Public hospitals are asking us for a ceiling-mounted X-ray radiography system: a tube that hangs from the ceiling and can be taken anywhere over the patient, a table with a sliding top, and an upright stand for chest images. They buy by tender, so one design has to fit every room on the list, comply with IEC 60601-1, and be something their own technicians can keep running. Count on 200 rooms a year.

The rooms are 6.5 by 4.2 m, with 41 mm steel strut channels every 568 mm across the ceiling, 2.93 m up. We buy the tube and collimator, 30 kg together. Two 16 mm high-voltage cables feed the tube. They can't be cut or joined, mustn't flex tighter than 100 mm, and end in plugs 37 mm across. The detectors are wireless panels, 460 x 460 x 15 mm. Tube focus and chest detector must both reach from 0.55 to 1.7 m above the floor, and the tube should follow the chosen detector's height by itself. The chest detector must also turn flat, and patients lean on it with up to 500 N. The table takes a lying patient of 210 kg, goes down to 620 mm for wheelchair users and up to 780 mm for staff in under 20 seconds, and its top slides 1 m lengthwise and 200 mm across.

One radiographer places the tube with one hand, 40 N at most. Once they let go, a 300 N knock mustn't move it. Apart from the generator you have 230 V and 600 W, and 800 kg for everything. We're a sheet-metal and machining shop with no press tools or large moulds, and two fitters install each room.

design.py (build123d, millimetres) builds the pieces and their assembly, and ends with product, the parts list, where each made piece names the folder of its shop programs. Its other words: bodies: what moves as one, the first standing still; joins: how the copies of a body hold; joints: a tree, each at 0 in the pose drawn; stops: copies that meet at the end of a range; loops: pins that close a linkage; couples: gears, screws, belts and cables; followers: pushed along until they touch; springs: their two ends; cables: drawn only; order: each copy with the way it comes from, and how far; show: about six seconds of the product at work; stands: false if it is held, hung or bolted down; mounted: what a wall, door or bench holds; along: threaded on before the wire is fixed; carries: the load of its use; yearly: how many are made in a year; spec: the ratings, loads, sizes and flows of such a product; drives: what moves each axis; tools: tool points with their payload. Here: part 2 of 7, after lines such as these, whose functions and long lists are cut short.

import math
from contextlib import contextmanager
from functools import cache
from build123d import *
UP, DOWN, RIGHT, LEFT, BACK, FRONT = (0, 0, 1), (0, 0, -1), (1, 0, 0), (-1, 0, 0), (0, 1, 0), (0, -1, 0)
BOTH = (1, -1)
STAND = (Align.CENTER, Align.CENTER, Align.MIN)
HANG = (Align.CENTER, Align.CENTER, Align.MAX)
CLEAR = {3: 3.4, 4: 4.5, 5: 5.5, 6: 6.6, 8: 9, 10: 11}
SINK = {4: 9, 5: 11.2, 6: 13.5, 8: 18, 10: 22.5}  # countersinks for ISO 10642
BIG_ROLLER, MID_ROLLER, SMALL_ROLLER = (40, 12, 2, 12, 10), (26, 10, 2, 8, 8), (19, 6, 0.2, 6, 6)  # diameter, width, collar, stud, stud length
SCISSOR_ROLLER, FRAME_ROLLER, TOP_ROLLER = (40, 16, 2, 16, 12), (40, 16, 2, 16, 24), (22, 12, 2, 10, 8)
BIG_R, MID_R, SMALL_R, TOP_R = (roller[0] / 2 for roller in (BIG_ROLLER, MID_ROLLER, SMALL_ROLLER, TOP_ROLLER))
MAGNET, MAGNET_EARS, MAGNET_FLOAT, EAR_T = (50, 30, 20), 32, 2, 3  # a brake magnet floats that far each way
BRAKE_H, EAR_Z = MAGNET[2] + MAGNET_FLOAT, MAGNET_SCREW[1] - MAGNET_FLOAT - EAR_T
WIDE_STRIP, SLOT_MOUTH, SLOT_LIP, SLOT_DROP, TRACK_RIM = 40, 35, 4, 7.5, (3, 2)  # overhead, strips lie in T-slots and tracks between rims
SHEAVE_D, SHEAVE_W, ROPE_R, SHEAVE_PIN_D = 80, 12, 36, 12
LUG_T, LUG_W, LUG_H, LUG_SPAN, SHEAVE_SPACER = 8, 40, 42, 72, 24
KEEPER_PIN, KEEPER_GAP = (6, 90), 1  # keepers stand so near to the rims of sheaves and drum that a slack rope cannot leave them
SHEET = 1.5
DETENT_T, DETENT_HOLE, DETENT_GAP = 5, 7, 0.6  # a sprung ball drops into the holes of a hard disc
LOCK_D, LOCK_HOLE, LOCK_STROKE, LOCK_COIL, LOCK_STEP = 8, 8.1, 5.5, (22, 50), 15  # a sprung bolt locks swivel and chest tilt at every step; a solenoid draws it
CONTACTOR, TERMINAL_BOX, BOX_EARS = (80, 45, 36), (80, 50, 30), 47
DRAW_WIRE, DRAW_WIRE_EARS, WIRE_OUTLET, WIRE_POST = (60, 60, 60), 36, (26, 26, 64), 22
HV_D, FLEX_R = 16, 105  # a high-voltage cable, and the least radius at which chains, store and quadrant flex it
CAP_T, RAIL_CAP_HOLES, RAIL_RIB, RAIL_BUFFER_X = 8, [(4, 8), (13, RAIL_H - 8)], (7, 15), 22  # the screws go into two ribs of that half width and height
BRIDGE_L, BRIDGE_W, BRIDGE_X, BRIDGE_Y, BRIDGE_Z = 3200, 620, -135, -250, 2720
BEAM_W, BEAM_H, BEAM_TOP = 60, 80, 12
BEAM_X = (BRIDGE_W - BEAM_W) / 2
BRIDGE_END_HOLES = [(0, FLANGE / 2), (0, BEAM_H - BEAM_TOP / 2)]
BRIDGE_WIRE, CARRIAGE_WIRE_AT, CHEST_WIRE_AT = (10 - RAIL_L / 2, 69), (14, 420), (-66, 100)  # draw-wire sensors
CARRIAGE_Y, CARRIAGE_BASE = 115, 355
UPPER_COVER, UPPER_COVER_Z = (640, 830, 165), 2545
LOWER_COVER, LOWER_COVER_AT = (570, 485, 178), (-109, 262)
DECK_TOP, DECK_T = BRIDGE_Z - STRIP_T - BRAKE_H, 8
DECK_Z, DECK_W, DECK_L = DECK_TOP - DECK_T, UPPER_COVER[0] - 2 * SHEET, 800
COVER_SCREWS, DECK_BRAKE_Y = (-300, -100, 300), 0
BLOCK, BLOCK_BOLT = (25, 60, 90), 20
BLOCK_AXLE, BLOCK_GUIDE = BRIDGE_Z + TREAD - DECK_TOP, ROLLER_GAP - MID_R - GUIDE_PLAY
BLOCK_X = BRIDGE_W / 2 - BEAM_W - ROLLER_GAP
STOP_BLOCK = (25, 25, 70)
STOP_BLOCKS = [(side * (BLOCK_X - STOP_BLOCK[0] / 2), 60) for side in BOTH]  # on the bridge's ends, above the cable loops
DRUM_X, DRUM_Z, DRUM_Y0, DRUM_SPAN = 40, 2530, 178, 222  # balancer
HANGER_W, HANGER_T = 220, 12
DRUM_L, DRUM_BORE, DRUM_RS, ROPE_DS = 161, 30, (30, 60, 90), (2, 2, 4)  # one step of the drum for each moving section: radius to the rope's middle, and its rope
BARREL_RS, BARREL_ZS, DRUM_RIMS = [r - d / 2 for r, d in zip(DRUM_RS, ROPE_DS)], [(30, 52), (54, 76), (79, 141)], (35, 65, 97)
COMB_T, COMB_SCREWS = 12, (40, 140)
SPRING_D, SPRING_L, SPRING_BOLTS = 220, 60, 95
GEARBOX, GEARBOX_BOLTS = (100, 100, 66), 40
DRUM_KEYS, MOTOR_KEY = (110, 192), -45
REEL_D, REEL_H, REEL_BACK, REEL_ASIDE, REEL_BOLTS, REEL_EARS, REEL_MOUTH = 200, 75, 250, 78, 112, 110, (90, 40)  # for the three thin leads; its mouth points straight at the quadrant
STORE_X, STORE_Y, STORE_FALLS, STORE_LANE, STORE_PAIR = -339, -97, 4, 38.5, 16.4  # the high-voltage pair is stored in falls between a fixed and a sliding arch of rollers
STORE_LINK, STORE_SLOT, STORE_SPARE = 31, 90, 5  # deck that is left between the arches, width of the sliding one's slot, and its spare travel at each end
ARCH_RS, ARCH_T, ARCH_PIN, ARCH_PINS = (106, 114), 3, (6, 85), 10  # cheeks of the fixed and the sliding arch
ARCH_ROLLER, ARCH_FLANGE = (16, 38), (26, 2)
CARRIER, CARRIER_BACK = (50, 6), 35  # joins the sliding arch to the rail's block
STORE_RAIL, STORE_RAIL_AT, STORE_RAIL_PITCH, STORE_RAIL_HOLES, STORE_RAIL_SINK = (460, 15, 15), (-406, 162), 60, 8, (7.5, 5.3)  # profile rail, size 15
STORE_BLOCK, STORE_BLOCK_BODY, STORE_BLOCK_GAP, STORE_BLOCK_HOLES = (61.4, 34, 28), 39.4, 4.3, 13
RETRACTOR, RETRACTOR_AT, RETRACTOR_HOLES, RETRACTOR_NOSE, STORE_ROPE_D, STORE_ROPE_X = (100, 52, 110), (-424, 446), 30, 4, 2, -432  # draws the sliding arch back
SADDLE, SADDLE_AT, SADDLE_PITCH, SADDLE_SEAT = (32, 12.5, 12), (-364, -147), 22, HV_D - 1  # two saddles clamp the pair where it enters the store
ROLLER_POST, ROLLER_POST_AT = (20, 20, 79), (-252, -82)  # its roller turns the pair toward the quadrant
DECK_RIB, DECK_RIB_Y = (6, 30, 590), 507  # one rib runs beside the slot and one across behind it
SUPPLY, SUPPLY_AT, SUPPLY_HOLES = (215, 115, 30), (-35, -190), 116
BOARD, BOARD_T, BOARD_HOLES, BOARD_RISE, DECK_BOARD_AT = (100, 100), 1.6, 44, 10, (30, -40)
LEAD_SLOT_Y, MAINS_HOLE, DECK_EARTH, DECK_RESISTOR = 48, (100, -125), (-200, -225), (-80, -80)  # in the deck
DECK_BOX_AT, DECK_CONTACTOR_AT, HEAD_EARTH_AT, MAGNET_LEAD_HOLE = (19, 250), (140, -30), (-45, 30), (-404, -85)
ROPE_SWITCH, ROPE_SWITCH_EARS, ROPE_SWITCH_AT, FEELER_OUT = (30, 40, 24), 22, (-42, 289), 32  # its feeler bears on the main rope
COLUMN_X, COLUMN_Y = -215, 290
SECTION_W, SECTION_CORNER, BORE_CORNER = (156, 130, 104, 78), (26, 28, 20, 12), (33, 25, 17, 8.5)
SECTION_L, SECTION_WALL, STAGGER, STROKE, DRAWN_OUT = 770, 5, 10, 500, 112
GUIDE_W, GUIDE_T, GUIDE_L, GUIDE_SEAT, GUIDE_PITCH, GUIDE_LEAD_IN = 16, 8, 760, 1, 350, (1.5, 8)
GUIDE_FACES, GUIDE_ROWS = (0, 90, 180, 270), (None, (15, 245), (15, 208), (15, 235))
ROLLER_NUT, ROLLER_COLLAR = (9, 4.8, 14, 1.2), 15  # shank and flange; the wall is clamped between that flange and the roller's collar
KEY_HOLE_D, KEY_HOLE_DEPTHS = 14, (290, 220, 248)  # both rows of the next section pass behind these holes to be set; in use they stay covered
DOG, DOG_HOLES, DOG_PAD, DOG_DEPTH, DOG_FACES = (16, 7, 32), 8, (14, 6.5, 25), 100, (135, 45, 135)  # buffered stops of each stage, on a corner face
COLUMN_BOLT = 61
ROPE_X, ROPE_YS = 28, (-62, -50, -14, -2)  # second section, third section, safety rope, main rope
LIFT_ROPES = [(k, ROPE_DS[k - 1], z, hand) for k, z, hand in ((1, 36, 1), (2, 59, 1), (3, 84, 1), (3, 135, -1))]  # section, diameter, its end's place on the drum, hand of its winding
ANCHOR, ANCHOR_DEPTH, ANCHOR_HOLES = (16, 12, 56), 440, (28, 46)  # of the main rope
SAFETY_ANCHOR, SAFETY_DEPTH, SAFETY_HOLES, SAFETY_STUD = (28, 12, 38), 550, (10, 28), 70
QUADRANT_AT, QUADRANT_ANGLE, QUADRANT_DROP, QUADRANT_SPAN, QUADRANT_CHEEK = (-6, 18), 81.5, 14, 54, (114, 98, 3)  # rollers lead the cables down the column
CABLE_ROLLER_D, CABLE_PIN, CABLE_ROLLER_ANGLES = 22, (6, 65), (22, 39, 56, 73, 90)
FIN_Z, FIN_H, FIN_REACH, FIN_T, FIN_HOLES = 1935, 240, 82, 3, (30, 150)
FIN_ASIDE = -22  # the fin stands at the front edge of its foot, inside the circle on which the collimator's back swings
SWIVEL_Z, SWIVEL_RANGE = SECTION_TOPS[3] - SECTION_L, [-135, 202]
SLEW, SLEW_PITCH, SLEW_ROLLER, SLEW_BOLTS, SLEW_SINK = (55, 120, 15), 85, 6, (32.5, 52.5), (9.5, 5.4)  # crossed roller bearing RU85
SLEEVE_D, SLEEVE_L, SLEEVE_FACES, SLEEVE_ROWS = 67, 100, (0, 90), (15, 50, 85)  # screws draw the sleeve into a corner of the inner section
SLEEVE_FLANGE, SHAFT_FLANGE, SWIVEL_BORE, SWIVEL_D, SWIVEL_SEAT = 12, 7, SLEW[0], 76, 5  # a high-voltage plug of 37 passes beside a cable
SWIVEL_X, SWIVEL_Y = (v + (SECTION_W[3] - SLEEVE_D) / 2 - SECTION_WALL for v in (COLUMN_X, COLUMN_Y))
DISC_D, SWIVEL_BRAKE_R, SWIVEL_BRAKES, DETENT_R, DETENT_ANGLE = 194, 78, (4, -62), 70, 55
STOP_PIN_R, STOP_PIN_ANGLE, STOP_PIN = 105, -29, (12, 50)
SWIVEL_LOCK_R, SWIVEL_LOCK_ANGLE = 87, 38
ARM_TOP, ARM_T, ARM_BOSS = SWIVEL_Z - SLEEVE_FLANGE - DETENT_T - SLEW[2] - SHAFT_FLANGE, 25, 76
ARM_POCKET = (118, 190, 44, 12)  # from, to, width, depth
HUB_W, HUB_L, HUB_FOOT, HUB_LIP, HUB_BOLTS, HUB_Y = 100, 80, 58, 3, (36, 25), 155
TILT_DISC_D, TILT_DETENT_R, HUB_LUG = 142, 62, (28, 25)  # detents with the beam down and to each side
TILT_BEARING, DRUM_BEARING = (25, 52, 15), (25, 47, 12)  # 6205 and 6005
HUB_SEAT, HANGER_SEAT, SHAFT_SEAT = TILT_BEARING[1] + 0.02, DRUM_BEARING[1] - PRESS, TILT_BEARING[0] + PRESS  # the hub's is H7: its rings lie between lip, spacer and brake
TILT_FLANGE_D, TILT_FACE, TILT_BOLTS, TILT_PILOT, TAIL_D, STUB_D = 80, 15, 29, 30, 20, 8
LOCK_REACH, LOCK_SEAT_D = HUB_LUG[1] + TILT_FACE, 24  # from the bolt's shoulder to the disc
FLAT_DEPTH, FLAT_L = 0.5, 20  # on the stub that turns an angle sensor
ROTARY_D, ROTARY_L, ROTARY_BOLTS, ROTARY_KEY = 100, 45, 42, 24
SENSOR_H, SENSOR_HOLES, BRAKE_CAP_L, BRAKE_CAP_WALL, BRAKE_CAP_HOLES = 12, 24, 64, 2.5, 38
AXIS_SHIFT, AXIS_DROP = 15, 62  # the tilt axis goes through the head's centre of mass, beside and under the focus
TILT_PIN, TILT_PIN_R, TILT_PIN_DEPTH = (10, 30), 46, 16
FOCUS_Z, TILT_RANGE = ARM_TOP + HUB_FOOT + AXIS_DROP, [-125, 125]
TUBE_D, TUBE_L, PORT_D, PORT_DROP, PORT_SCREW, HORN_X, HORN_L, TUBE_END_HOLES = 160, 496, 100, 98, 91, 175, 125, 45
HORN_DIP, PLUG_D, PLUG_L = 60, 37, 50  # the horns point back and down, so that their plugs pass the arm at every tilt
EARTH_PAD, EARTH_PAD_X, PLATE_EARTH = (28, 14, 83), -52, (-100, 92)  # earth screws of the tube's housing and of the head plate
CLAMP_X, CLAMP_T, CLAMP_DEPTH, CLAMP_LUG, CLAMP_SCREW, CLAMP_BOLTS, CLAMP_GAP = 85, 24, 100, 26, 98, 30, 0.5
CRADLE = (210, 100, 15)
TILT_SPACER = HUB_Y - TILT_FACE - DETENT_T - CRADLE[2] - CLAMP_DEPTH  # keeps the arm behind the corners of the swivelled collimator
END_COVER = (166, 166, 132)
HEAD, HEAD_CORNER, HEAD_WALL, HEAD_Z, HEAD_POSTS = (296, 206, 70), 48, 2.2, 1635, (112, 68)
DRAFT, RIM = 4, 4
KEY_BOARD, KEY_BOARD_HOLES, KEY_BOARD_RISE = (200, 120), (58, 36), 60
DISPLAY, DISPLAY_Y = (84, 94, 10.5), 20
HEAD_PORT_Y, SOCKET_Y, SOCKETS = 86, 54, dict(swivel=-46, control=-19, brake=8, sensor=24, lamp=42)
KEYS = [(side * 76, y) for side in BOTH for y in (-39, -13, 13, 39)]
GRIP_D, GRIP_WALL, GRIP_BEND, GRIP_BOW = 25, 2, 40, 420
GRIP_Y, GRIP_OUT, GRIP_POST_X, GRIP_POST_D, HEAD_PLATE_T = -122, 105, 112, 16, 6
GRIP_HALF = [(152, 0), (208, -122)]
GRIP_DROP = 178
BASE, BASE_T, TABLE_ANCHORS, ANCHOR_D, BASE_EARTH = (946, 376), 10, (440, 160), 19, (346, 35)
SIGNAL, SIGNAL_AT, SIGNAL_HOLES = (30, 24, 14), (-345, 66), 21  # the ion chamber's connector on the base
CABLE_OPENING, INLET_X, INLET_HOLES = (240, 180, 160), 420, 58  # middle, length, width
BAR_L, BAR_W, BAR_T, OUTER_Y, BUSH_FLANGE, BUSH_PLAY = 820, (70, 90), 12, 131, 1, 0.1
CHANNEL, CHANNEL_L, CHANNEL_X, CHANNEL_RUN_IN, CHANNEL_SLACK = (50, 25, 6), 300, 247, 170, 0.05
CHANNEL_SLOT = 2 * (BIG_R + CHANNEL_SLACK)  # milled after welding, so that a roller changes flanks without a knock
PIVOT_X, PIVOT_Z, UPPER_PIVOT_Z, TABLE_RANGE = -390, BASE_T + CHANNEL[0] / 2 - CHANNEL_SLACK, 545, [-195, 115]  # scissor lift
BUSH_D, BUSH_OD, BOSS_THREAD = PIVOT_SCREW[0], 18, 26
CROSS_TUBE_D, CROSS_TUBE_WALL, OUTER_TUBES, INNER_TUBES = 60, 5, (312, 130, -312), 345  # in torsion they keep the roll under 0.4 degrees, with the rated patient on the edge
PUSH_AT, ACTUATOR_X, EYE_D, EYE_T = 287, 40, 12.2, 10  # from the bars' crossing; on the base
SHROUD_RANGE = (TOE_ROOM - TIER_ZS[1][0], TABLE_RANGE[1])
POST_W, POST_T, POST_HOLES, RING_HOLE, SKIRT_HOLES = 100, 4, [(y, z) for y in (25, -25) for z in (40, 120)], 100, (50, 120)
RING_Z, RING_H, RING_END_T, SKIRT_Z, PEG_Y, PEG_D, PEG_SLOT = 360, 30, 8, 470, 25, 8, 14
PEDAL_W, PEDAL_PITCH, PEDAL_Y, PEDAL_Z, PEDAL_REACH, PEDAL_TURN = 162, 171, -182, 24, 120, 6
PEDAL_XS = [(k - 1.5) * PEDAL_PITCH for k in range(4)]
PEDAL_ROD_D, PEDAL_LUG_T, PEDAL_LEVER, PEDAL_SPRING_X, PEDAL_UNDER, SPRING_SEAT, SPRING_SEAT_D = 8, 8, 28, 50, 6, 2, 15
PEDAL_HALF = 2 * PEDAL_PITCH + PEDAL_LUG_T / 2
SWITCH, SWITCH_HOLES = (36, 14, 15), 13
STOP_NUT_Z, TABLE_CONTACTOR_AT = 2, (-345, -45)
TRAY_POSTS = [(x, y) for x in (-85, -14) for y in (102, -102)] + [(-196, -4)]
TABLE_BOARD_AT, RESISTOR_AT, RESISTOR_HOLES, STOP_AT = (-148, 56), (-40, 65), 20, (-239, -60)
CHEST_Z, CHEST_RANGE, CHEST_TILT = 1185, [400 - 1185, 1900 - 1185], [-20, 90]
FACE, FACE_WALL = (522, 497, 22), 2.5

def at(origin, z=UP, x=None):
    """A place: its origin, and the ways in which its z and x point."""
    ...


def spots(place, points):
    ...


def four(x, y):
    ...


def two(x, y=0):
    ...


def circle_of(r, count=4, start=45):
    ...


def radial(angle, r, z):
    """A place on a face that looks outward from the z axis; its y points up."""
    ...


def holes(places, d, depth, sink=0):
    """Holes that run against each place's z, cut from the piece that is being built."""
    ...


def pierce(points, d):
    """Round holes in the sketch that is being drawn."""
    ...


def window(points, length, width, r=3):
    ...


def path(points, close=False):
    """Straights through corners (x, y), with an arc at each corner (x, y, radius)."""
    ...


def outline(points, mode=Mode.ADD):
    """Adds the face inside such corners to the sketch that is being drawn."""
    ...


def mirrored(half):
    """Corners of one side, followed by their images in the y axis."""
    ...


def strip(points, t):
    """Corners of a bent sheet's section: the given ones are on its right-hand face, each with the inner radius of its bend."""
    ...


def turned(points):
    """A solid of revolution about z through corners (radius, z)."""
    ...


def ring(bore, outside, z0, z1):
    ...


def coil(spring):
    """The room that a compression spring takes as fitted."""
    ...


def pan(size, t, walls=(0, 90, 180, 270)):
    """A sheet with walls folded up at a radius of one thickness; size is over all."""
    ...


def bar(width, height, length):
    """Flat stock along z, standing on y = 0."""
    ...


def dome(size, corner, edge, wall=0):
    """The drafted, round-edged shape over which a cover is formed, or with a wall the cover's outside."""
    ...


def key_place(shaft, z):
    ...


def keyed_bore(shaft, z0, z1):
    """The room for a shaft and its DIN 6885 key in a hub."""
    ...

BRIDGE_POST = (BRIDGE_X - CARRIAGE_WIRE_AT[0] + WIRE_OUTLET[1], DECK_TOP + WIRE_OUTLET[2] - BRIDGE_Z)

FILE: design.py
def make_bridge_end():
    with BuildPart() as part:
        with BuildSketch():
            with Locations((0, -SLOT_DROP)):
                RectangleRounded(BRIDGE_W, SLOT_DROP + BEAM_H, 3, align=(Align.CENTER, Align.MIN))
            pierce([BRIDGE_POST], 4)
            pierce([(side * BEAM_X, y) for side in BOTH for _, y in BRIDGE_END_HOLES], CLEAR[6])
            pierce(STOP_BLOCKS, CLEAR[8])
        extrude(amount=CAP_T)
    return part.part


def make_carriage_stop():
    with BuildPart() as part:
        Box(*STOP_BLOCK, align=STAND)
        holes([at((0, 0, 0), DOWN)], 8, 20)
        holes([Pos(0, 0, STOP_BLOCK[2])], 6, 12)
    return part.part


# ================================================================ carriage
def on_deck(centre, points=((0, 0),)):
    """Points round a place in the room, measured from the carriage's middle."""
    return [(centre[0] + x - BRIDGE_X, centre[1] + y - CARRIAGE_Y) for x, y in points]


QUADRANT = Pos(COLUMN_X + QUADRANT_AT[0], COLUMN_Y + QUADRANT_AT[1], DECK_TOP) * Rot(0, 0, QUADRANT_ANGLE)  # the cables come along its x and go down at its origin
REEL = QUADRANT * Pos(-REEL_BACK, -REEL_ASIDE) * Rot(0, 0, -90)
REEL_AT = tuple(REEL.position)[:2]
CABLE_ROLLERS = [(x - FLEX_R, z - QUADRANT_DROP) for angle in CABLE_ROLLER_ANGLES for x, z in circle_of(FLEX_R - (HV_D + CABLE_ROLLER_D + 1) / 2, 1, angle)]
STORE_Z, STORE_RATIO, STORE_FRONT = DECK_TOP - QUADRANT_DROP, 3 / STORE_FALLS, STORE_Y + STORE_LINK  # the falls share the travel of the three stages
STORE_RANGE = (STORE_RATIO * (DRAWN_OUT - STROKE) - STORE_SPARE, STORE_RATIO * DRAWN_OUT + STORE_SPARE)
ARCH_LEAN, ARCH_PIN_R = math.asin(STORE_LANE / (2 * FLEX_R)), FLEX_R - (HV_D + ARCH_ROLLER[0]) / 2
ARCH_HOLES = circle_of(ARCH_PIN_R, 2 * ARCH_PINS, 90 / ARCH_PINS - 90)[:ARCH_PINS]
FIXED_ARCH = Pos(STORE_X + STORE_LANE / 2, STORE_Y, STORE_Z) * Rot(0, math.degrees(ARCH_LEAN), 0) * at((0, 0, 0), LEFT, FRONT)  # it leans, and so passes the pair on to the next lane
SLIDING_ARCH = at((STORE_X, STORE_FRONT - STORE_RANGE[0], STORE_Z), RIGHT)
STORE_RAIL_SCREWS = [STORE_RAIL_PITCH * (k - (STORE_RAIL_HOLES - 1) / 2) for k in range(STORE_RAIL_HOLES)]
CARRIER_EYE = (0, STORE_ROPE_X - STORE_RAIL_AT[0])
RETRACTOR_OUTLET = (-RETRACTOR[0] / 2 - RETRACTOR_NOSE, STORE_ROPE_X - RETRACTOR_AT[0], STORE_BLOCK[2] + CARRIER[1] + 0.8 * STORE_ROPE_D)
KEEPERS = circle_of((SHEAVE_D + KEEPER_PIN[0]) / 2 + KEEPER_GAP)[:2]


def arch_window():
    """The fixed arch is welded to its sides; ahead of the rollers a high-voltage plug passes."""
    half, ahead = (STORE_LANE + ARCH_T) / math.cos(ARCH_LEAN) + 0.05, ARCH_PIN_R + ARCH_FLANGE[0] / 2 + PLUG_D + 2
    left, right = (side * half + (z - STORE_Z) * math.tan(ARCH_LEAN) for side, z in ((-1, DECK_Z), (1, DECK_TOP)))
    return [(left, 0), (left, -ARCH_RS[0]), (left + 10, -ARCH_RS[0] - 10), (left + 10, -ahead, 10), (right, -ahead, 10), (right, 0)]


def make_deck():
    column = (COLUMN_X, COLUMN_Y)
    with BuildPart() as part:
        with BuildSketch():
            RectangleRounded(DECK_W, DECK_L, 5)
            window(on_deck(column, [(0, -14)]), 80, 108, 10)  # ropes and cables go down the column
            window(on_deck(column, [(120, -30)]), 60, 84, 10)  # ropes come up from the drum
            window(on_deck((DECK_BOARD_AT[0], LEAD_SLOT_Y)), 100, 24, 10)  # leads go down to the board
            slot = STORE_RANGE[1] - STORE_RANGE[0] + ARCH_RS[1]
            window(on_deck((STORE_X, STORE_FRONT + slot / 2)), STORE_SLOT, slot)  # its ends stop the sliding arch
            with Locations(*on_deck((STORE_X + STORE_LANE / 2, STORE_Y))):
                outline(arch_window(), Mode.SUBTRACT)
            pierce(on_deck(STORE_RAIL_AT, [(0, y) for y in STORE_RAIL_SCREWS]), 4)
            pierce(on_deck(RETRACTOR_AT, two(0, RETRACTOR_HOLES)), CLEAR[6])
            pierce(on_deck(MAINS_HOLE) + on_deck(MAGNET_LEAD_HOLE), 20)
            pierce([(side * (BLOCK_X - BLOCK[0] / 2), y + step) for side, y in four(1, CARRIAGE_BASE) for step in (BLOCK_BOLT, -BLOCK_BOLT)], CLEAR[8])
            pierce([(x, DECK_BRAKE_Y + y) for x, y in four(BEAM_X, MAGNET_EARS)] + on_deck(SUPPLY_AT, two(SUPPLY_HOLES)), 4)
            pierce(on_deck(REEL_AT, circle_of(REEL_BOLTS, 3, QUADRANT_ANGLE - 90 + REEL_EARS)), 6)
            pierce(on_deck(DECK_BOARD_AT, four(BOARD_HOLES, BOARD_HOLES)) + on_deck(DECK_RESISTOR, two(RESISTOR_HOLES, -11)), 3)
            pierce(on_deck(DECK_EARTH) + on_deck(HEAD_EARTH_AT), 5)
            pierce(on_deck(ROPE_SWITCH_AT, two(0, ROPE_SWITCH_EARS)), 4)
            pierce(on_deck(DECK_BOX_AT, two(0, BOX_EARS)) + on_deck(DECK_CONTACTOR_AT, two(0, BOX_EARS)) + on_deck(CARRIAGE_WIRE_AT, two(0, DRAW_WIRE_EARS)), 4)
        extrude(amount=DECK_T)
        holes(spots(Pos(0, 0, DECK_T), on_deck(column, four(COLUMN_BOLT, COLUMN_BOLT))), CLEAR[6], DECK_T, SINK[6])
        holes(spots(Pos(0, 0, DECK_T), on_deck((DRUM_X, DRUM_Y0), [(0, y) for y in COMB_SCREWS])), CLEAR[5], DECK_T, SINK[5])
        holes([at((side * DECK_W / 2, y, DECK_T / 2), (side, 0, 0)) for side in BOTH for y in COVER_SCREWS], 4, 12)
    return part.part


def make_deck_rib():
    return bar(*DECK_RIB)


def make_drum_hanger():
    """Welded under the deck; its origin is on the drum's axis."""
    half, top = HANGER_W / 2, DECK_Z - DRUM_Z
    with BuildPart() as part:
        with BuildSketch():
            outline(mirrored([(half - 20, -90, 22), (half, top)]))
            pierce([(0, 0)], HANGER_SEAT)
            pierce(four(GEARBOX_BOLTS, GEARBOX_BOLTS), 6)
            pierce(circle_of(ROTARY_BOLTS), 5)
            pierce(circle_of(SPRING_BOLTS), CLEAR[8])
        extrude(amount=HANGER_T)
    return part.part


def make_sheave_lug():
    with BuildPart() as part:
        with BuildSketch():
            outline(mirrored([(LUG_W / 2, -LUG_H), (LUG_W / 2, 0, 10), (LUG_W, LUG_W / 2, 10), (LUG_W, LUG_W, 8)]))
            pierce(KEEPERS, KEEPER_PIN[0])
            pierce([(0, 0)], SHEAVE_PIN_D + 0.3)
        extrude(amount=LUG_T / 2, both=True)
    return part.part


def make_sheave_pin():
    r, clip = SHEAVE_PIN_D / 2 - 0.02, LUG_SPAN / 2 + LUG_T + 0.3
    end = [(r, clip), (5.75, clip), (5.75, clip + 1.1), (r, clip + 1.1), (r, clip + 3.5), (r - 0.5, clip + 4), (0, clip + 4)]  # groove for DIN 471 12 x 1
    return turned([(x, -z) for x, z in reversed(end)] + end)


def make_sheave_spacer():
    return ring(13, 16, 0.1 - SHEAVE_SPACER / 2, SHEAVE_SPACER / 2 - 0.1)


def make_quadrant_cheek():
    """Two of them, welded on the deck, carry the cable rollers and keep the cables on them"""
    (length, height, t), front = QUADRANT_CHEEK, -6
    with BuildPart() as part:
        with BuildSketch():
            outline([(front - length, 0), (front, 0), (front, height, 85), (front - length, height, 6)])
            pierce(CABLE_ROLLERS, CABLE_PIN[0])
        extrude(amount=t / 2, both=True)
    return part.part


def make_cable_roller():
    bore, r, half = CABLE_PIN[0] / 2 + 0.15, CABLE_ROLLER_D / 2, QUADRANT_SPAN / 2 - 0.2
    return turned([(bore, -half), (r - 1, -half), (r, 1 - half), (r, half - 1), (r - 1, half), (bore, half)])


def arch_cheek(r, slots=()):
    with BuildPart() as part:
        with BuildSketch():
            Circle(r)
            Rectangle(r, 2 * r, align=(Align.MIN, Align.CENTER), mode=Mode.INTERSECT)
            pierce(ARCH_HOLES, ARCH_PIN[0])
            for slot in slots:
                with Locations(slot):
                    Rectangle(CARRIER[0] + 0.2, CARRIER[1] + 0.2, mode=Mode.SUBTRACT)
        extrude(amount=ARCH_T / 2, both=True)
    return part.part


def make_fixed_arch():
    """Two of these cheeks are welded into the deck"""
    return arch_cheek(ARCH_RS[0])


def make_sliding_arch():
    """Two of these cheeks are welded on the carrier; they stand out beyond the cables and meet the ends of the deck's slot"""
    return arch_cheek(ARCH_RS[1], [(CARRIER_BACK, DECK_Z - STORE_BLOCK[2] - CARRIER[1] / 2 - 0.1 - STORE_Z)])


def make_arch_carrier():
    """Its origin is on the rail's block; y runs through both cheeks"""
    near, far = CARRIER_EYE[1] - 9, STORE_X + STORE_LANE + ARCH_T - STORE_RAIL_AT[0]
    with BuildPart() as part:
        with BuildSketch():
            outline(mirrored([(CARRIER[0] / 2, near, 5), (CARRIER[0] / 2, far, 1)]))
            pierce(four(STORE_BLOCK_HOLES, STORE_BLOCK_HOLES), CLEAR[4])
            pierce([CARRIER_EYE], 5)
        extrude(amount=CARRIER[1])
    return part.part


SADDLE_POST_H = STORE_Z + FLEX_R - SADDLE[1] - DECK_TOP


def make_saddle_post():
    """Welded on the deck beside the leaning arch"""
    half, t = SADDLE[0] / 2, SADDLE[2]
    with BuildPart() as part:
        with BuildSketch():
            outline([(-half, 0), (t - half, 0), (half, SADDLE_POST_H, 2), (-half, SADDLE_POST_H, 2)])
        extrude(amount=t / 2, both=True)
        holes([at((0, SADDLE_POST_H, 0), BACK)], 4, 10)
    return part.part


def make_cable_saddle():
    """Two of them meet on y = 0 and squeeze both cables into their seats"""
    width, height, t = SADDLE
    with BuildPart() as part:
        with BuildSketch() as flat:
            Rectangle(width, height, align=(Align.CENTER, Align.MIN))
            pierce(two(SADDLE_PITCH / 2), SADDLE_SEAT)
            fillet(flat.vertices().group_by(Axis.Y)[1], 1)  # the seats' outer lips
        extrude(amount=t / 2, both=True)
        holes([at((0, height, 0), BACK)], CLEAR[4], height, SINK[4])
    return part.part


def make_roller_post():
    """Welded on the deck"""
    with BuildPart() as part:
        Box(*ROLLER_POST, align=STAND)
        holes([Pos(0, 0, ROLLER_POST[2])], MID_ROLLER[3], 14)
    return part.part


def roller_block(stud, depth):
    """Holds a main roller on its face x = 0 and a guide roller on its top."""
    with BuildPart() as part:
        Box(*BLOCK, align=(Align.MAX, Align.CENTER, Align.MIN))
        holes([at((0, 0, BLOCK_AXLE), RIGHT)], stud, depth)
        holes([Pos(BLOCK_GUIDE, 0, BLOCK[2])], 8, 14)
        holes(spots(at((-BLOCK[0] / 2, 0, 0), DOWN), two(0, BLOCK_BOLT)), 8, 24)
    return part.part


def make_roller_block():
    return roller_block(BIG_ROLLER[3], 18)


def make_frame_block():
    return roller_block(FRAME_ROLLER[3], BLOCK[0])


def make_rope_drum():
    """Three flanged steps wind the three moving sections at 1 : 2 : 3. The ropes lie on plain barrels"""
    bore, steps, start = DRUM_BORE / 2, [], 1
    for rim, r, (near, far) in zip(DRUM_RIMS, BARREL_RS, BARREL_ZS):
        steps += [(rim - 0.5, start), (rim, start + 0.5), (rim, near), (r, near), (r, far)]
        start = far
    with BuildPart() as part:
        add(turned([(bore, 0.2), (bore + 0.2, 0), (bore + 1, 0), (bore + 2, 1), *steps, (rim, far), (rim, DRUM_L - 1), (rim - 1, DRUM_L), (bore + 1, DRUM_L), (bore, DRUM_L - 1)]))
        add(keyed_bore(DRUM_BORE, 0, DRUM_L), rotation=(0, 0, -90), mode=Mode.SUBTRACT)
        holes(ROPE_SCREWS, 5, 11)
    return part.part


def make_drum_keeper():
    """Hangs from the deck close over the drum's flanges; x runs along the drum from its end, y up from its axis"""
    top, ends = DECK_Z - DRUM_Z, [BARREL_ZS[0][0] - 8, *(far - 1.5 for _, far in BARREL_ZS[:2]), DRUM_L - 6]
    with BuildPart() as part:
        with BuildSketch():
            outline([*[(z, rim + KEEPER_GAP) for k, rim in enumerate(DRUM_RIMS) for z in ends[k:k + 2]], (ends[-1], top), (ends[0], top)])
        extrude(amount=COMB_T / 2, both=True)
        holes([at((z, top, 0), BACK) for z in COMB_SCREWS], 5, 16)
    return part.part


ROPE_SCREWS = [radial(180, BARREL_RS[k - 1], z) for k, _, z, _ in LIFT_ROPES]  # hold the ropes' eyes


def tail(z):
    """The end of a shaft from the brake's mounting face on: the keyed seat of the brake's hub, and a stub for the angle sensor."""
    r, stub, end = TAIL_D / 2 - 0.01, STUB_D / 2, z + ROTARY_L - 0.5
    return [(r, end - 0.5), (r - 0.5, end), (stub, end), (stub, end + SENSOR_H - 0.5), (stub - 0.5, end + SENSOR_H), (0, end + SENSOR_H)]


def stub_flat(z):
    """What is milled off the stub of such a tail."""
    with BuildPart() as part:
        with BuildSketch(Plane(at((0, STUB_D / 2 - FLAT_DEPTH, z + ROTARY_L + FLAT_L / 2), BACK, UP))):
            SlotOverall(FLAT_L, STUB_D)
        extrude(amount=2 * FLAT_DEPTH)
    return part.part


def make_drum_shaft():
    r, seat, middle, nose, back = TAIL_D / 2 - 0.01, SHAFT_SEAT / 2, DRUM_BORE / 2 - 0.02, -HANGER_T - GEARBOX[2], DRUM_SPAN + HANGER_T
    with BuildPart() as part:
        add(turned([(0, nose), (r - 1, nose), (r, nose + 1), (r, -HANGER_T), (seat - 0.5, -HANGER_T), (seat, 0.5 - HANGER_T), (seat, 0), (middle - 0.5, 0), (middle, 0.5),
                    (middle, DRUM_SPAN - 0.5), (middle - 0.5, DRUM_SPAN), (seat, DRUM_SPAN), (seat, back - 0.5), (seat - 0.5, back), (r, back), *tail(back)]))
        with Locations(*[key_place(DRUM_BORE, z) for z in DRUM_KEYS]):
            add(make_key(DRUM_BORE), mode=Mode.SUBTRACT)
        with Locations(key_place(TAIL_D, MOTOR_KEY), key_place(TAIL_D, back + ROTARY_KEY)):
            add(make_key(TAIL_D), mode=Mode.SUBTRACT)
        add(stub_flat(back), mode=Mode.SUBTRACT)
    return part.part


def make_upper_cover():
    with BuildPart() as part:
        add(pan(UPPER_COVER, SHEET))
        with BuildSketch():
            with Locations(*on_deck(LOWER_COVER_AT)):
                RectangleRounded(LOWER_COVER[0] - 20, LOWER_COVER[1] - 20, 5)
        extrude(amount=SHEET, mode=Mode.SUBTRACT)
        holes(UPPER_COVER_SCREWS, CLEAR[4], SHEET)
    return part.part


UPPER_COVER_SCREWS = [at((side * UPPER_COVER[0] / 2, y, DECK_Z + DECK_T / 2 - UPPER_COVER_Z), (side, 0, 0)) for side in BOTH for y in COVER_SCREWS]


def make_lower_cover():
    with BuildPart() as part:
        add(pan(LOWER_COVER, SHEET))
        with BuildSketch():
            with Locations((COLUMN_X - LOWER_COVER_AT[0], COLUMN_Y - LOWER_COVER_AT[1])):
                outline(octagon(SECTION_W[0] + 4, SECTION_CORNER[0] + 1))
        extrude(amount=SHEET, mode=Mode.SUBTRACT)
    return part.part


# ================================================================ telescope
def octagon(width, corner):
    a, b = width / 2, width / 2 - corner
    return mirrored([(b, -a, 2), (a, -b, 2), (a, b, 2), (b, a, 2)])


def guide_screws(k):
    return [radial(angle, SECTION_W[k] / 2, step * GUIDE_PITCH - SECTION_L / 2) for angle in GUIDE_FACES for step in (-1, 0, 1)]


def rope_seat(k):
    return Pos(ROPE_X, (SECTION_WALL - SECTION_W[k]) / 2)


def beside_bars(k, depths):
    return [p for angle in GUIDE_FACES for depth in depths for p in spots(radial(angle, SECTION_W[k] / 2, -depth), two(GUIDE_W / 2 + SMALL_R + 0.01))]


def guide_rollers(k):
    """Once the section is nested, each is turned on its eccentric until it touches its bar, and clamped."""
    return beside_bars(k, GUIDE_ROWS[k])


def corner_face(k, angle, depth):
    return radial(angle, (SECTION_W[k] - SECTION_CORNER[k]) / math.sqrt(2), -depth)


def corner_wall(k):
    return (2 * SECTION_WALL + BORE_CORNER[k] - SECTION_CORNER[k]) / math.sqrt(2)

def dog_seat(k):
    return corner_face(k, DOG_FACES[k - 1], DOG_DEPTH)


def stroke_stops(k):
    """On the outside, where the two blocks sit between which the next section's dog travels with its pads."""
    top, reach = STAGGER + DOG_DEPTH, DOG[2] + DOG_PAD[2]
    return [corner_face(k, DOG_FACES[k], depth) for depth in (top - reach, top + STROKE + reach)]


DOG_SCREWS, STOP_SINKS = two(0, DOG_HOLES), (2.5, 0, 0)
FIN_SCREWS = [corner_face(0, 45, DECK_Z - FIN_Z - z) for z in FIN_HOLES]
SLEEVE_SCREWS = [Pos(SWIVEL_X - COLUMN_X, SWIVEL_Y - COLUMN_Y) * radial(angle, SLEEVE_D / 2 + SECTION_WALL, z - SECTION_L) for angle in SLEEVE_FACES for z in SLEEVE_ROWS]
MAIN_SEAT, SAFETY_SEAT = Pos(ROPE_X, ROPE_YS[3], -ANCHOR_DEPTH), Pos(ROPE_X, ROPE_YS[2], -SAFETY_DEPTH)
MAIN_THREADS = [at((ANCHOR[1] / 2, 0, -z), RIGHT) for z in ANCHOR_HOLES]
SAFETY_THREADS = [at((SAFETY_ANCHOR[1] / 2, -ROPE_YS[2], -z), RIGHT) for z in SAFETY_HOLES]
ANCHOR_SCREWS = [seat * p * Pos(0, 0, SECTION_WALL) for seat, threads in ((MAIN_SEAT, MAIN_THREADS), (SAFETY_SEAT, SAFETY_THREADS)) for p in threads]


def telescope_section(k):
    """An eight-sided extrusion that hangs from z = 0; k = 0 is the outermost."""
    inside = SECTION_W[k] - 2 * SECTION_WALL
    with BuildPart() as part:
        with BuildSketch():
            outline(octagon(SECTION_W[k], SECTION_CORNER[k]))
            outline(octagon(inside, BORE_CORNER[k]), Mode.SUBTRACT)
            if k < 3:
                with Locations(*[Rot(0, 0, angle) * Pos(inside / 2, 0) for angle in GUIDE_FACES]):
                    Rectangle(2 * GUIDE_SEAT, GUIDE_W + 0.3, mode=Mode.SUBTRACT)
            if k == 0:
                with Locations(*four(42, SECTION_W[k] / 2)):
                    Rectangle(6, 3, mode=Mode.SUBTRACT)  # lengthwise grooves
        extrude(amount=-SECTION_L)
        if k < 3:
            holes(guide_screws(k), CLEAR[4], SECTION_WALL, SINK[4])
            holes([p for seat in stroke_stops(k) for p in spots(seat, DOG_SCREWS)], CLEAR[5], corner_wall(k) + 1, SINK[5] + 2 * STOP_SINKS[k])
            holes(beside_bars(k, [KEY_HOLE_DEPTHS[k]]), KEY_HOLE_D, SECTION_WALL)
        if k > 0:
            holes(guide_rollers(k), ROLLER_NUT[0], SECTION_WALL)
            holes(spots(dog_seat(k), DOG_SCREWS), 5, corner_wall(k) + 1)
        if k == 0:
            holes(spots(Pos(), four(COLUMN_BOLT, COLUMN_BOLT)), 6, 24)
            holes(FIN_SCREWS, 5, 12)
        elif k == 3:
            holes(SLEEVE_SCREWS + ANCHOR_SCREWS, CLEAR[6], SECTION_WALL, SINK[6])
        else:
            holes([rope_seat(k)], 3, 12)
    return part.part


def make_outer_section():
    return telescope_section(0)


def make_second_section():
    return telescope_section(1)


def make_third_section():
    return telescope_section(2)


def make_inner_section():
    return telescope_section(3)


def make_guide_bar(width=GUIDE_W):
    """Its ends are tapered to enter between the rollers."""
    half, end, (less, lead) = width / 2, GUIDE_L / 2, GUIDE_LEAD_IN
    tip = GUIDE_W / 2 - less
    straight = end - lead * (half - tip) / less
    with BuildPart() as part:
        with BuildSketch(Plane.XZ):
            outline(mirrored([(tip, -end), (half, -straight), (half, straight), (tip, end)]))
        extrude(amount=-GUIDE_T)
        holes([at((0, 0, step * GUIDE_PITCH), FRONT) for step in (-1, 0, 1)], 4, GUIDE_T)
    return part.part


def stop_bar(hole, sink=0):
    with BuildPart() as part:
        add(bar(*DOG))
        holes(spots(at((0, DOG[1], 0), BACK), DOG_SCREWS), hole, DOG[1], sink)
    return part.part


def make_stroke_stop():
    return stop_bar(5)


def make_stop_dog():
    return stop_bar(CLEAR[5], SINK[5])


def make_dog_pad():
    """The pads of the three stages act in series: they stop the head from 0.4 m/s in 12 mm, with 0.7 kN."""
    return bar(*DOG_PAD)


def make_rope_anchor():
    """The main rope's; its origin is where the rope's stud goes in."""
    with BuildPart() as part:
        Box(ANCHOR[1], ANCHOR[0], ANCHOR[2], align=HANG)
        holes(MAIN_THREADS, 6, ANCHOR[1])
        holes([Pos()], 6, 18)
    return part.part


def make_safety_anchor():
    """The safety rope's stud slides in it, with a spring below."""
    width, t, length = SAFETY_ANCHOR
    with BuildPart() as part:
        with Locations((0, -ROPE_YS[2] / 2)):
            Box(t, width, length, align=HANG)
        holes(SAFETY_THREADS, 6, t)
        holes([Pos()], CLEAR[6], length)
    return part.part


SAFETY_SPRING = dict(wire=1.2, outer=9.5, active_coils=6, free_length=23, fitted_length=18)


def make_safety_spring():
    """Lets the safety rope run along with 30 N, so that it does not wear. If the main rope breaks, it closes after 8 mm and that rope carries."""
    return coil(SAFETY_SPRING)


def make_hose_bracket():
    """The fin on the column, with an eye for an outside hose."""
    with BuildPart() as part:
        with BuildSketch(Plane.XZ):
            outline(strip([(FIN_ASIDE, FIN_REACH), (FIN_ASIDE, 0, FIN_T), (14, 0)], FIN_T))
        extrude(amount=-FIN_H)
        with BuildSketch(Plane.YZ):
            outline([(0, -1), (FIN_H, -1), (FIN_H, 20, 3), (78, FIN_REACH, 8), (62, FIN_REACH, 8), (62, 66, 4), (0, 66, 20)])
            pierce([(34, 40)], 34)
        extrude(amount=30, both=True, mode=Mode.INTERSECT)
        holes([Pos(0, z, FIN_T) for z in FIN_HOLES], CLEAR[5], FIN_T)
    return part.part


# ================================================================ swivel and tilt
def make_swivel_sleeve():
    bore, r, rim = SWIVEL_BORE / 2, SLEEVE_D / 2, SLEW[1] / 2
    with BuildPart() as part:
        add(turned([(bore, 1 - SLEEVE_FLANGE), (bore + 1, -SLEEVE_FLANGE), (rim - 0.5, -SLEEVE_FLANGE), (rim, 0.5 - SLEEVE_FLANGE), (rim, -0.5), (rim - 0.5, 0), (r, 0),
                    (r, SLEEVE_L - 1), (r - 1, SLEEVE_L), (bore + 1, SLEEVE_L), (bore, SLEEVE_L - 1)]))
        holes([radial(angle, r, z) for angle in SLEEVE_FACES for z in SLEEVE_ROWS], 6, 10)
        holes(spots(Pos(), circle_of(SLEW_BOLTS[1], 8)), 5, SLEEVE_FLANGE)
    return part.part


def make_swivel_disc():
    """A bolt locks the swivel in its ring of holes, two magnets still the play, a ball marks the quarter turns, and a tab ends the turn."""
    middle = STOP_PIN_ANGLE + 180 + sum(SWIVEL_RANGE) / 2
    half = math.radians(180 - (SWIVEL_RANGE[1] - SWIVEL_RANGE[0]) / 2) - math.asin(STOP_PIN[0] / 2 / STOP_PIN_R)
    tip = STOP_PIN_R + STOP_PIN[0] / 2
    with BuildPart() as part:
        with BuildSketch():
            Circle(DISC_D / 2)
            with Locations(Rot(0, 0, middle)):
                outline([(0, 0), (tip, -tip * math.tan(half), 2), (tip, tip * math.tan(half), 2)])
            pierce([(0, 0)], SLEW_PITCH + SLEW_ROLLER)
            pierce(circle_of(SLEW_BOLTS[1], 8), CLEAR[5])
            pierce(circle_of(DETENT_R, 4, DETENT_ANGLE), DETENT_HOLE)
            pierce(circle_of(SWIVEL_LOCK_R, 360 // LOCK_STEP, SWIVEL_LOCK_ANGLE), LOCK_HOLE)
        extrude(amount=-DETENT_T)
    return part.part


def make_swivel_shaft():
    """A short hollow shaft from the bearing's inner ring into the arm, whose top is z = 0."""
    bore, r = SWIVEL_BORE / 2, SWIVEL_D / 2 - 0.05
    with BuildPart() as part:
        add(turned([(bore, -SWIVEL_SEAT), (r - 0.5, -SWIVEL_SEAT), (r, 0.5 - SWIVEL_SEAT), (r, SHAFT_FLANGE), (bore, SHAFT_FLANGE)]))
        holes(spots(Pos(0, 0, SHAFT_FLANGE), circle_of(SLEW_BOLTS[0], 8)), CLEAR[5], SHAFT_FLANGE + SWIVEL_SEAT)
    return part.part


ARM_PAD = (AXIS_SHIFT - SWIVEL_X, HUB_Y + HUB_L / 2 - SWIVEL_Y)
ARM_LOCK = circle_of(SWIVEL_LOCK_R, 1, SWIVEL_LOCK_ANGLE)[0]
ARM_BRAKES = [Rot(0, 0, angle) * at((SWIVEL_BRAKE_R, 0, 0), UP, BACK) for angle in SWIVEL_BRAKES]


def make_tube_arm():
    """From the swivel, at its origin, to the pad of the tilt hub; it hangs under z = 0."""
    (x, y), (start, end, width, depth) = ARM_PAD, ARM_POCKET
    with BuildPart() as part:
        with BuildSketch():
            outline([(-ARM_BOSS, ARM_BOSS, ARM_BOSS - 2), (-ARM_BOSS, -ARM_BOSS, 66), (x - HUB_W / 2 - 10, y - HUB_L / 2, 30), (x + HUB_W / 2, y - HUB_L / 2, 6),
                     (x + HUB_W / 2, y + HUB_L / 2 + 4, 10), (85, ARM_BOSS, 66)])
            pierce([(0, 0)], SWIVEL_BORE)
            pierce(circle_of(SLEW_BOLTS[0], 8), CLEAR[5])
            pierce(circle_of(DETENT_R, 1, DETENT_ANGLE) + [ARM_LOCK], PLUNGER_D)
        extrude(amount=-ARM_T)
        holes([Pos()], SWIVEL_D, SWIVEL_SEAT)
        holes([at((*ARM_LOCK, -ARM_T), DOWN)], LOCK_SEAT_D, ARM_T + BRAKE_H - LOCK_REACH)
        holes(spots(at((x, y, -ARM_T), DOWN), four(*HUB_BOLTS)), CLEAR[8], ARM_T, SINK[8])
        holes(spots(Pos(), circle_of(STOP_PIN_R, 1, STOP_PIN_ANGLE)), STOP_PIN[0], ARM_T)
        holes([p for seat in ARM_BRAKES for p in spots(seat, two(MAGNET_EARS))], 4, 12)
        with BuildSketch(Plane.XY.offset(-ARM_T)):
            with Locations(Rot(0, 0, math.degrees(math.atan2(y, x))) * Pos((start + end) / 2, 0)):
                SlotOverall(end - start, width)  # lightening pocket
        extrude(amount=depth, mode=Mode.SUBTRACT)
    return part.part


def make_tilt_hub():
    """Bearing housing of the tube's tilt and of the chest detector's; the axis is z, the foot lies toward -y."""
    with BuildPart() as part:
        with BuildSketch():
            outline(mirrored([(HUB_W / 2, -HUB_FOOT, 3), (HUB_W / 2, HUB_W / 2, HUB_W / 2 - 1)]))
            pierce([(0, 0)], TILT_BEARING[1] - 6)
        extrude(amount=HUB_L)
        with BuildSketch():
            half = HUB_LUG[0] / 2
            outline(mirrored([(35, 30), (half - 2, TILT_DETENT_R + half, half - 2)]))
            pierce([(0, TILT_DETENT_R)], PLUNGER_D)
        extrude(amount=HUB_LUG[1])
        fillet([e for e in part.edges().filter_by(Axis.Z) if 30 < e.center().Y < HUB_W / 2 - 2], 12)
        holes([Pos(0, 0, HUB_L)], HUB_SEAT, HUB_L - HUB_LIP, HUB_SEAT + 1)
        holes(spots(Pos(0, 0, HUB_L), circle_of(ROTARY_BOLTS)), 5, 15)
        holes(spots(at((0, -HUB_FOOT, HUB_L / 2), FRONT), four(*HUB_BOLTS)), 8, 20)
        holes([at((0, -TILT_PIN_R, 0), DOWN)], TILT_PIN[0], TILT_PIN_DEPTH + 1)
    return part.part


def make_bearing_spacer():
    r, length = TILT_BEARING[1] / 2 - 0.1, HUB_L - HUB_LIP - 2 * TILT_BEARING[2]
    return turned([(r - 3, 0), (r, 0), (r, length - 0.5), (r - 0.5, length), (r - 3, length)])


TILT_PATTERN = circle_of(TILT_BOLTS, 4, 10)  # seen on the flange's face, and turned clear of the stop screws
CHEST_TURNS = [-end for end in CHEST_TILT]
TILT_INDEX = at((0, TILT_DETENT_R, -TILT_FACE), DOWN)  # where the hub's plunger or bolt meets its disc


def tilt_stops(turns):
    """Places on the flange's rim for screws whose heads meet the hub's pin after these turns."""
    lag = math.degrees(math.asin((TILT_PIN[0] + CAP_HEADS[6] + 0.1) / 2 / TILT_PIN_R))
    return [radial(270 - turn - math.copysign(lag, turn), TILT_FLANGE_D / 2, -(TILT_FACE + 3) / 2) for turn in turns]


def make_tilt_shaft():
    pilot, rim, seat = TILT_PILOT / 2 - 0.15, TILT_FLANGE_D / 2, SHAFT_SEAT / 2
    with BuildPart() as part:
        add(turned([(0, -TILT_FACE - 4), (pilot - 1, -TILT_FACE - 4), (pilot, -TILT_FACE - 3), (pilot, -TILT_FACE), (rim - 0.5, -TILT_FACE), (rim, 0.5 - TILT_FACE), (rim, -3.5), (rim - 0.5, -3),
                    (16, -3), (16, HUB_LIP), (seat, HUB_LIP), (seat, HUB_L), (11.95, HUB_L), (11.95, HUB_L + 1.3), (seat, HUB_L + 1.3),  # groove for DIN 471 25 x 1.2
                    (seat, HUB_L + 3), (seat - 0.5, HUB_L + 3.5), (TAIL_D / 2 - 0.01, HUB_L + 3.5), *tail(HUB_L)]))
        holes(spots(at((0, 0, -TILT_FACE), DOWN), TILT_PATTERN), 8, TILT_FACE)
        holes(tilt_stops(TILT_RANGE + CHEST_TURNS), 6, 14)
        with Locations(key_place(TAIL_D, HUB_L + ROTARY_KEY)):
            add(make_key(TAIL_D), mode=Mode.SUBTRACT)
        add(stub_flat(HUB_L), mode=Mode.SUBTRACT)
    return part.part


def brake_cap_outside(wall=BRAKE_CAP_WALL):
    mouth, top = ROTARY_D / 2 + 1.5 + wall, BRAKE_CAP_L - BRAKE_CAP_WALL + wall
    return turned([(0, 0), (mouth, 0), (mouth - 1.4, top, 5.5 + wall), (0, top)])


def make_brake_cap():
    with BuildPart() as part:
        add(brake_cap_outside())
        add(brake_cap_outside(0), mode=Mode.SUBTRACT)
        with Locations(*spots(Pos(0, 0, ROTARY_L), two(0, BRAKE_CAP_HOLES))):
            Cone(3.8, 4.1, BRAKE_CAP_L - ROTARY_L - 1, align=STAND)
            Cone(CLEAR[4] / 2 + 0.2, CLEAR[4] / 2, BRAKE_CAP_L - ROTARY_L, align=STAND, mode=Mode.SUBTRACT)
        holes([Pos(0, -19, BRAKE_CAP_L)], 20, 3)  # leads of brake and sensor
    return part.part


# ================================================================ tube head
def make_cradle():
    """Its origin is on the tilt axis, and its y points down."""
    rim, low, high = TILT_FLANGE_D / 2 + 2, CRADLE[1] / 2 - AXIS_DROP, -CRADLE[1] / 2 - AXIS_DROP
    right, left = (AXIS_SHIFT + side * CRADLE[0] / 2 for side in BOTH)
    with BuildPart() as part:
        with BuildSketch():
            outline([(rim, rim, 25), (right, low, 8), (right, high, 8), (left, high, 8), (left, low, 8), (-rim, rim, 25)])
            pierce([(0, 0)], TILT_PILOT)
            pierce([(x + AXIS_SHIFT, y - AXIS_DROP) for x, y in four(CLAMP_X, CLAMP_BOLTS)] + TILT_PATTERN, CLEAR[8])
        extrude(amount=CRADLE[2])
    return part.part


def make_tilt_spacer():
    bore, r, t = TILT_PILOT / 2, TILT_FLANGE_D / 2, TILT_SPACER
    with BuildPart() as part:
        add(turned([(bore, 0), (r - 1, 0), (r, 1), (r, t - 1), (r - 1, t), (bore + 1, t), (bore, t - 1)]))
        holes(spots(Pos(0, 0, t), TILT_PATTERN), CLEAR[8], t)
    return part.part


def make_tilt_disc():
    """Its y points down, where a flat lets the collimator's corners pass."""
    with BuildPart() as part:
        with BuildSketch():
            Circle(TILT_DISC_D / 2)
            with Locations((0, TILT_DETENT_R)):
                Rectangle(TILT_DISC_D, TILT_DISC_D, align=(Align.CENTER, Align.MIN), mode=Mode.SUBTRACT)
            pierce([(0, 0)], TILT_PILOT)
            pierce(TILT_PATTERN, CLEAR[8])
            pierce(circle_of(TILT_DETENT_R, 4, 180)[:3], DETENT_HOLE)
        extrude(amount=DETENT_T)
    return part.part


def make_tube_clamp():
    """Half a clamp ring, with one tapped lug and one plain: two of them make a ring."""
    tip, step = CLAMP_SCREW + 10, CLAMP_SCREW - 12
    with BuildPart() as part:
        with BuildSketch():
            outline(mirrored([(tip, CLAMP_GAP), (tip, CLAMP_LUG, 2), (step, CLAMP_LUG, 6.5), (step, 56, 20), (46, CLAMP_DEPTH, 12)]))
            pierce([(0, 0)], TUBE_D)
        extrude(amount=CLAMP_T / 2, both=True)
        holes([at((CLAMP_SCREW, CLAMP_LUG, 0), BACK)], CLEAR[6], CLAMP_LUG)
        holes([at((-CLAMP_SCREW, CLAMP_GAP, 0), FRONT)], 6, 19)
        holes(spots(at((0, CLAMP_DEPTH, 0), BACK), two(CLAMP_BOLTS)), 8, 20)
    return part.part


def make_anode_cover():
    with BuildPart() as part:
        add(pan(END_COVER, SHEET, (0, 90, 270)))
        with BuildSketch():
            with Locations(*circle_of(TUBE_END_HOLES, 2, 0)):
                Circle(CLEAR[5] / 2)
            with GridLocations(0, 14, 1, 9):
                SlotOverall(60, 5)  # vents
        extrude(amount=SHEET, mode=Mode.SUBTRACT)
        with BuildSketch(Plane.XZ):
            with Locations((-END_COVER[0] / 2, TUBE_L / 2 + SHEET - HORN_X - 30)):
                RectangleRounded(140, END_COVER[2], 8, align=(Align.CENTER, Align.MIN))  # the anode's horn
        extrude(amount=END_COVER[1] / 2, mode=Mode.SUBTRACT)
    return part.part


def make_head_plate():
    x, y = HEAD[0] / 2 + HEAD_WALL + RIM, HEAD[1] / 2 + HEAD_WALL + RIM
    with BuildPart() as part:
        with BuildSketch():
            outline(mirrored([(GRIP_POST_X - 14, -y, 4), (GRIP_POST_X - 12, GRIP_Y - 10, 6), (GRIP_POST_X + 12, GRIP_Y - 10, 8), (x, -78, 40), (x, y, HEAD_CORNER + HEAD_WALL + RIM)]))
            pierce([(a, b + FOCUS_Z - HEAD_Z) for a, b in four(CLAMP_X, CLAMP_BOLTS)] + [(side * GRIP_POST_X, GRIP_Y) for side in BOTH], CLEAR[8])
            pierce(four(*HEAD_POSTS), 4)
            pierce([PLATE_EARTH], 5)
            pierce([(a, b + DISPLAY_Y) for a, b in four(*KEY_BOARD_HOLES)], 3)
            window([(0, HEAD_PORT_Y)], 60, 20, 8)  # cables
        extrude(amount=HEAD_PLATE_T)
    return part.part


def formed_cover(size, corner, edge, wall):
    with BuildPart() as part:
        with BuildSketch():
            RectangleRounded(size[0] + 2 * (wall + RIM), size[1] + 2 * (wall + RIM), corner + wall + RIM)
        extrude(amount=wall)
        add(dome(size, corner, edge, wall))
        add(dome(size, corner, edge), mode=Mode.SUBTRACT)
    return part.part


HEAD_FORM, FACE_FORM = (HEAD, HEAD_CORNER, 12), (FACE, 12, 5)


def make_head_shell():
    with BuildPart() as part:
        add(formed_cover(*HEAD_FORM, HEAD_WALL))
        with BuildSketch(Plane((0, DISPLAY_Y, HEAD[2] - 1))):
            RectangleRounded(DISPLAY[0] + 1, DISPLAY[1] + 1, 4.5)
            with Locations(*KEYS):
                Circle(6.5)
        extrude(amount=5, mode=Mode.SUBTRACT)
        holes(spots(Pos(0, 0, HEAD[2] + HEAD_WALL), four(*HEAD_POSTS)), CLEAR[4], 3)
    return part.part


def circuit_board(size, pattern):
    with BuildPart() as part:
        with BuildSketch():
            Rectangle(*size)
            pierce(pattern, 3.2)
        extrude(amount=BOARD_T)
    return part.part


def make_key_board():
    return circuit_board(KEY_BOARD, four(*KEY_BOARD_HOLES))


def make_drive_board():
    return circuit_board(BOARD, four(BOARD_HOLES, BOARD_HOLES))


def bent(points, d, wall=0):
    """Rod or tube bent in the xy plane."""
    line = path(points)
    with BuildPart() as part:
        with BuildSketch(Plane(line @ 0, z_dir=line % 0)):
            Circle(d / 2)
            if wall:
                Circle(d / 2 - wall, mode=Mode.SUBTRACT)
        sweep(path=line)
    return part.part


LOOP_PATH = mirrored([(0.5, 0), *[(*p, GRIP_BEND) for p in GRIP_HALF], (0, -GRIP_DROP, GRIP_BOW)])


def make_loop_handle():
    return bent(LOOP_PATH, GRIP_D, GRIP_WALL)


def make_handle_post():
    with BuildPart() as part:
        Cylinder(GRIP_POST_D / 2, GRIP_OUT - HEAD_PLATE_T - GRIP_D / 2, align=STAND)
        holes([at((0, 0, 0), DOWN)], 8, 20)
    return part.part


# ================================================================ table: base, pedals and lift
def make_base_plate():
    x, y = BASE[0] / 2, BASE[1] / 2
    with BuildPart() as part:
        with BuildSketch():
            outline(mirrored([(PEDAL_HALF + 6, -234, 5), (PEDAL_HALF + 6, -y, 5), (x, -y, 20), (x, y, 20)]))
            pierce(four(*TABLE_ANCHORS), ANCHOR_D)
            pierce([BASE_EARTH] + [(x + PEDAL_SPRING_X, PEDAL_Y - PEDAL_LEVER) for x in PEDAL_XS], 5)
            window([(CABLE_OPENING[0], 0)], *CABLE_OPENING[1:], 12)
            pierce(TRAY_POSTS + [(INLET_X, side * INLET_HOLES) for side in BOTH], 4)
            pierce([(px, py + side * ears) for (px, py), ears in ((SIGNAL_AT, SIGNAL_HOLES), (TABLE_CONTACTOR_AT, BOX_EARS)) for side in BOTH], 4)
            pierce([(x + side * SWITCH_HOLES, PEDAL_Y - PEDAL_LEVER) for x in PEDAL_XS for side in BOTH], 3)
        extrude(amount=BASE_T)
    return part.part


def lug(hole, thickness, r):
    """Stands on the base plate; its origin is the pin's."""
    with BuildPart() as part:
        with BuildSketch():
            outline(mirrored([(r + 12, BASE_T - PIVOT_Z), (r - 2, r, r - 2)]))
            pierce([(0, 0)], hole)
        extrude(amount=thickness / 2, both=True)
    return part.part


def make_pivot_lug():
    return lug(12, BAR_T, 22)


def make_actuator_lug():
    return lug(EYE_D, EYE_T, 16)


def make_shroud_post():
    """Carries the lowest shroud. The middle one's pegs come to rest on its top."""
    with BuildPart() as part:
        with BuildSketch():
            outline(mirrored([(POST_W / 2, BASE_T), (POST_W / 2, RING_Z + SHROUD_RANGE[0] - PEG_D / 2, 5)]))
            pierce(POST_HOLES, 4)
        extrude(amount=-POST_T)
    return part.part


def make_roller_channel():
    width, leg, wall = CHANNEL
    with BuildPart() as part:
        with BuildSketch():
            outline(mirrored([(width / 2, 0), (width / 2, leg), (CHANNEL_SLOT / 2, leg), (CHANNEL_SLOT / 2, wall)]))
        extrude(amount=CHANNEL_L / 2, both=True)
    return part.part


def make_pedal_lug():
    with BuildPart() as part:
        with BuildSketch():
            outline(mirrored([(12, BASE_T - PEDAL_Z), (12, 12, 6)]))
            pierce([(0, 0)], PEDAL_ROD_D + 0.3)
        extrude(amount=PEDAL_LUG_T / 2, both=True)
        holes([at((0, 12, 0), BACK)], 4, 12)
    return part.part


def make_pedal_rod():
    with BuildPart() as part:
        Cylinder(PEDAL_ROD_D / 2, 2 * PEDAL_HALF)
    return part.part


def make_pedal():
    """An extrusion about its pivot, tread toward +x. The heel ends its rise and the rib its fall."""
    floor, rib, turn = BASE_T - PEDAL_Z, 48, math.radians(PEDAL_TURN)
    toe = (floor + rib * math.sin(turn)) / math.cos(turn)
    with BuildPart() as part:
        with BuildSketch():
            outline([(-20, floor), (-14, floor), (-10, -9), (9, -9, 4), (9, PEDAL_UNDER, 2), (rib - 5, PEDAL_UNDER, 2), (rib - 5, toe), (rib, toe), (rib, PEDAL_UNDER, 2),
                     (PEDAL_REACH - 6, PEDAL_UNDER, 2), (PEDAL_REACH - 6, -4), (PEDAL_REACH, -4), (PEDAL_REACH, 13, 8), (-9, 13, 8), (-11, -1), (-20, -9)])
            pierce([(0, 0)], PEDAL_ROD_D + 0.4)
            with Locations((PEDAL_REACH - 29, 13)), GridLocations(8, 0, 5, 1):
                Rectangle(3, 2, mode=Mode.SUBTRACT)  # tread grooves
        extrude(amount=PEDAL_W / 2, both=True)
        holes([at((PEDAL_LEVER, PEDAL_UNDER, -PEDAL_SPRING_X), FRONT)], SPRING_SEAT_D, SPRING_SEAT)
    return part.part


PEDAL_SPRING = dict(wire=2, outer=14, active_coils=5, free_length=28, fitted_length=PEDAL_Z + PEDAL_UNDER - BASE_T + SPRING_SEAT)


def make_pedal_spring():
    """The tread starts at 30 N and is down at 45."""
    return coil(PEDAL_SPRING)


def scissor_bar(middle):
    """Pinned at -x on a bush, with a roller at +x."""
    with BuildPart() as part:
        with BuildSketch():
            tip, waist = BAR_L / 2 + BIG_R, BAR_L / 2 - 60
            narrow, wide = (w / 2 for w in BAR_W)
            outline(mirrored([(0, -wide, 500), (waist, -narrow, 100), (tip, 3 - BIG_R, 18), (tip, BIG_R - 3, 18), (waist, narrow, 100), (0, wide, 500)]))
            pierce([(-BAR_L / 2, 0)], BUSH_OD)
            pierce([(0, 0)], middle)
            pierce([(BAR_L / 2, 0)], SCISSOR_ROLLER[3])
        extrude(amount=BAR_T / 2, both=True)
    return part.part


def make_outer_bar():
    return scissor_bar(BUSH_OD)


def make_inner_bar():
    return scissor_bar(12)


def make_outer_tube():
    return ring(CROSS_TUBE_D - 2 * CROSS_TUBE_WALL, CROSS_TUBE_D, -OUTER_Y, OUTER_Y)
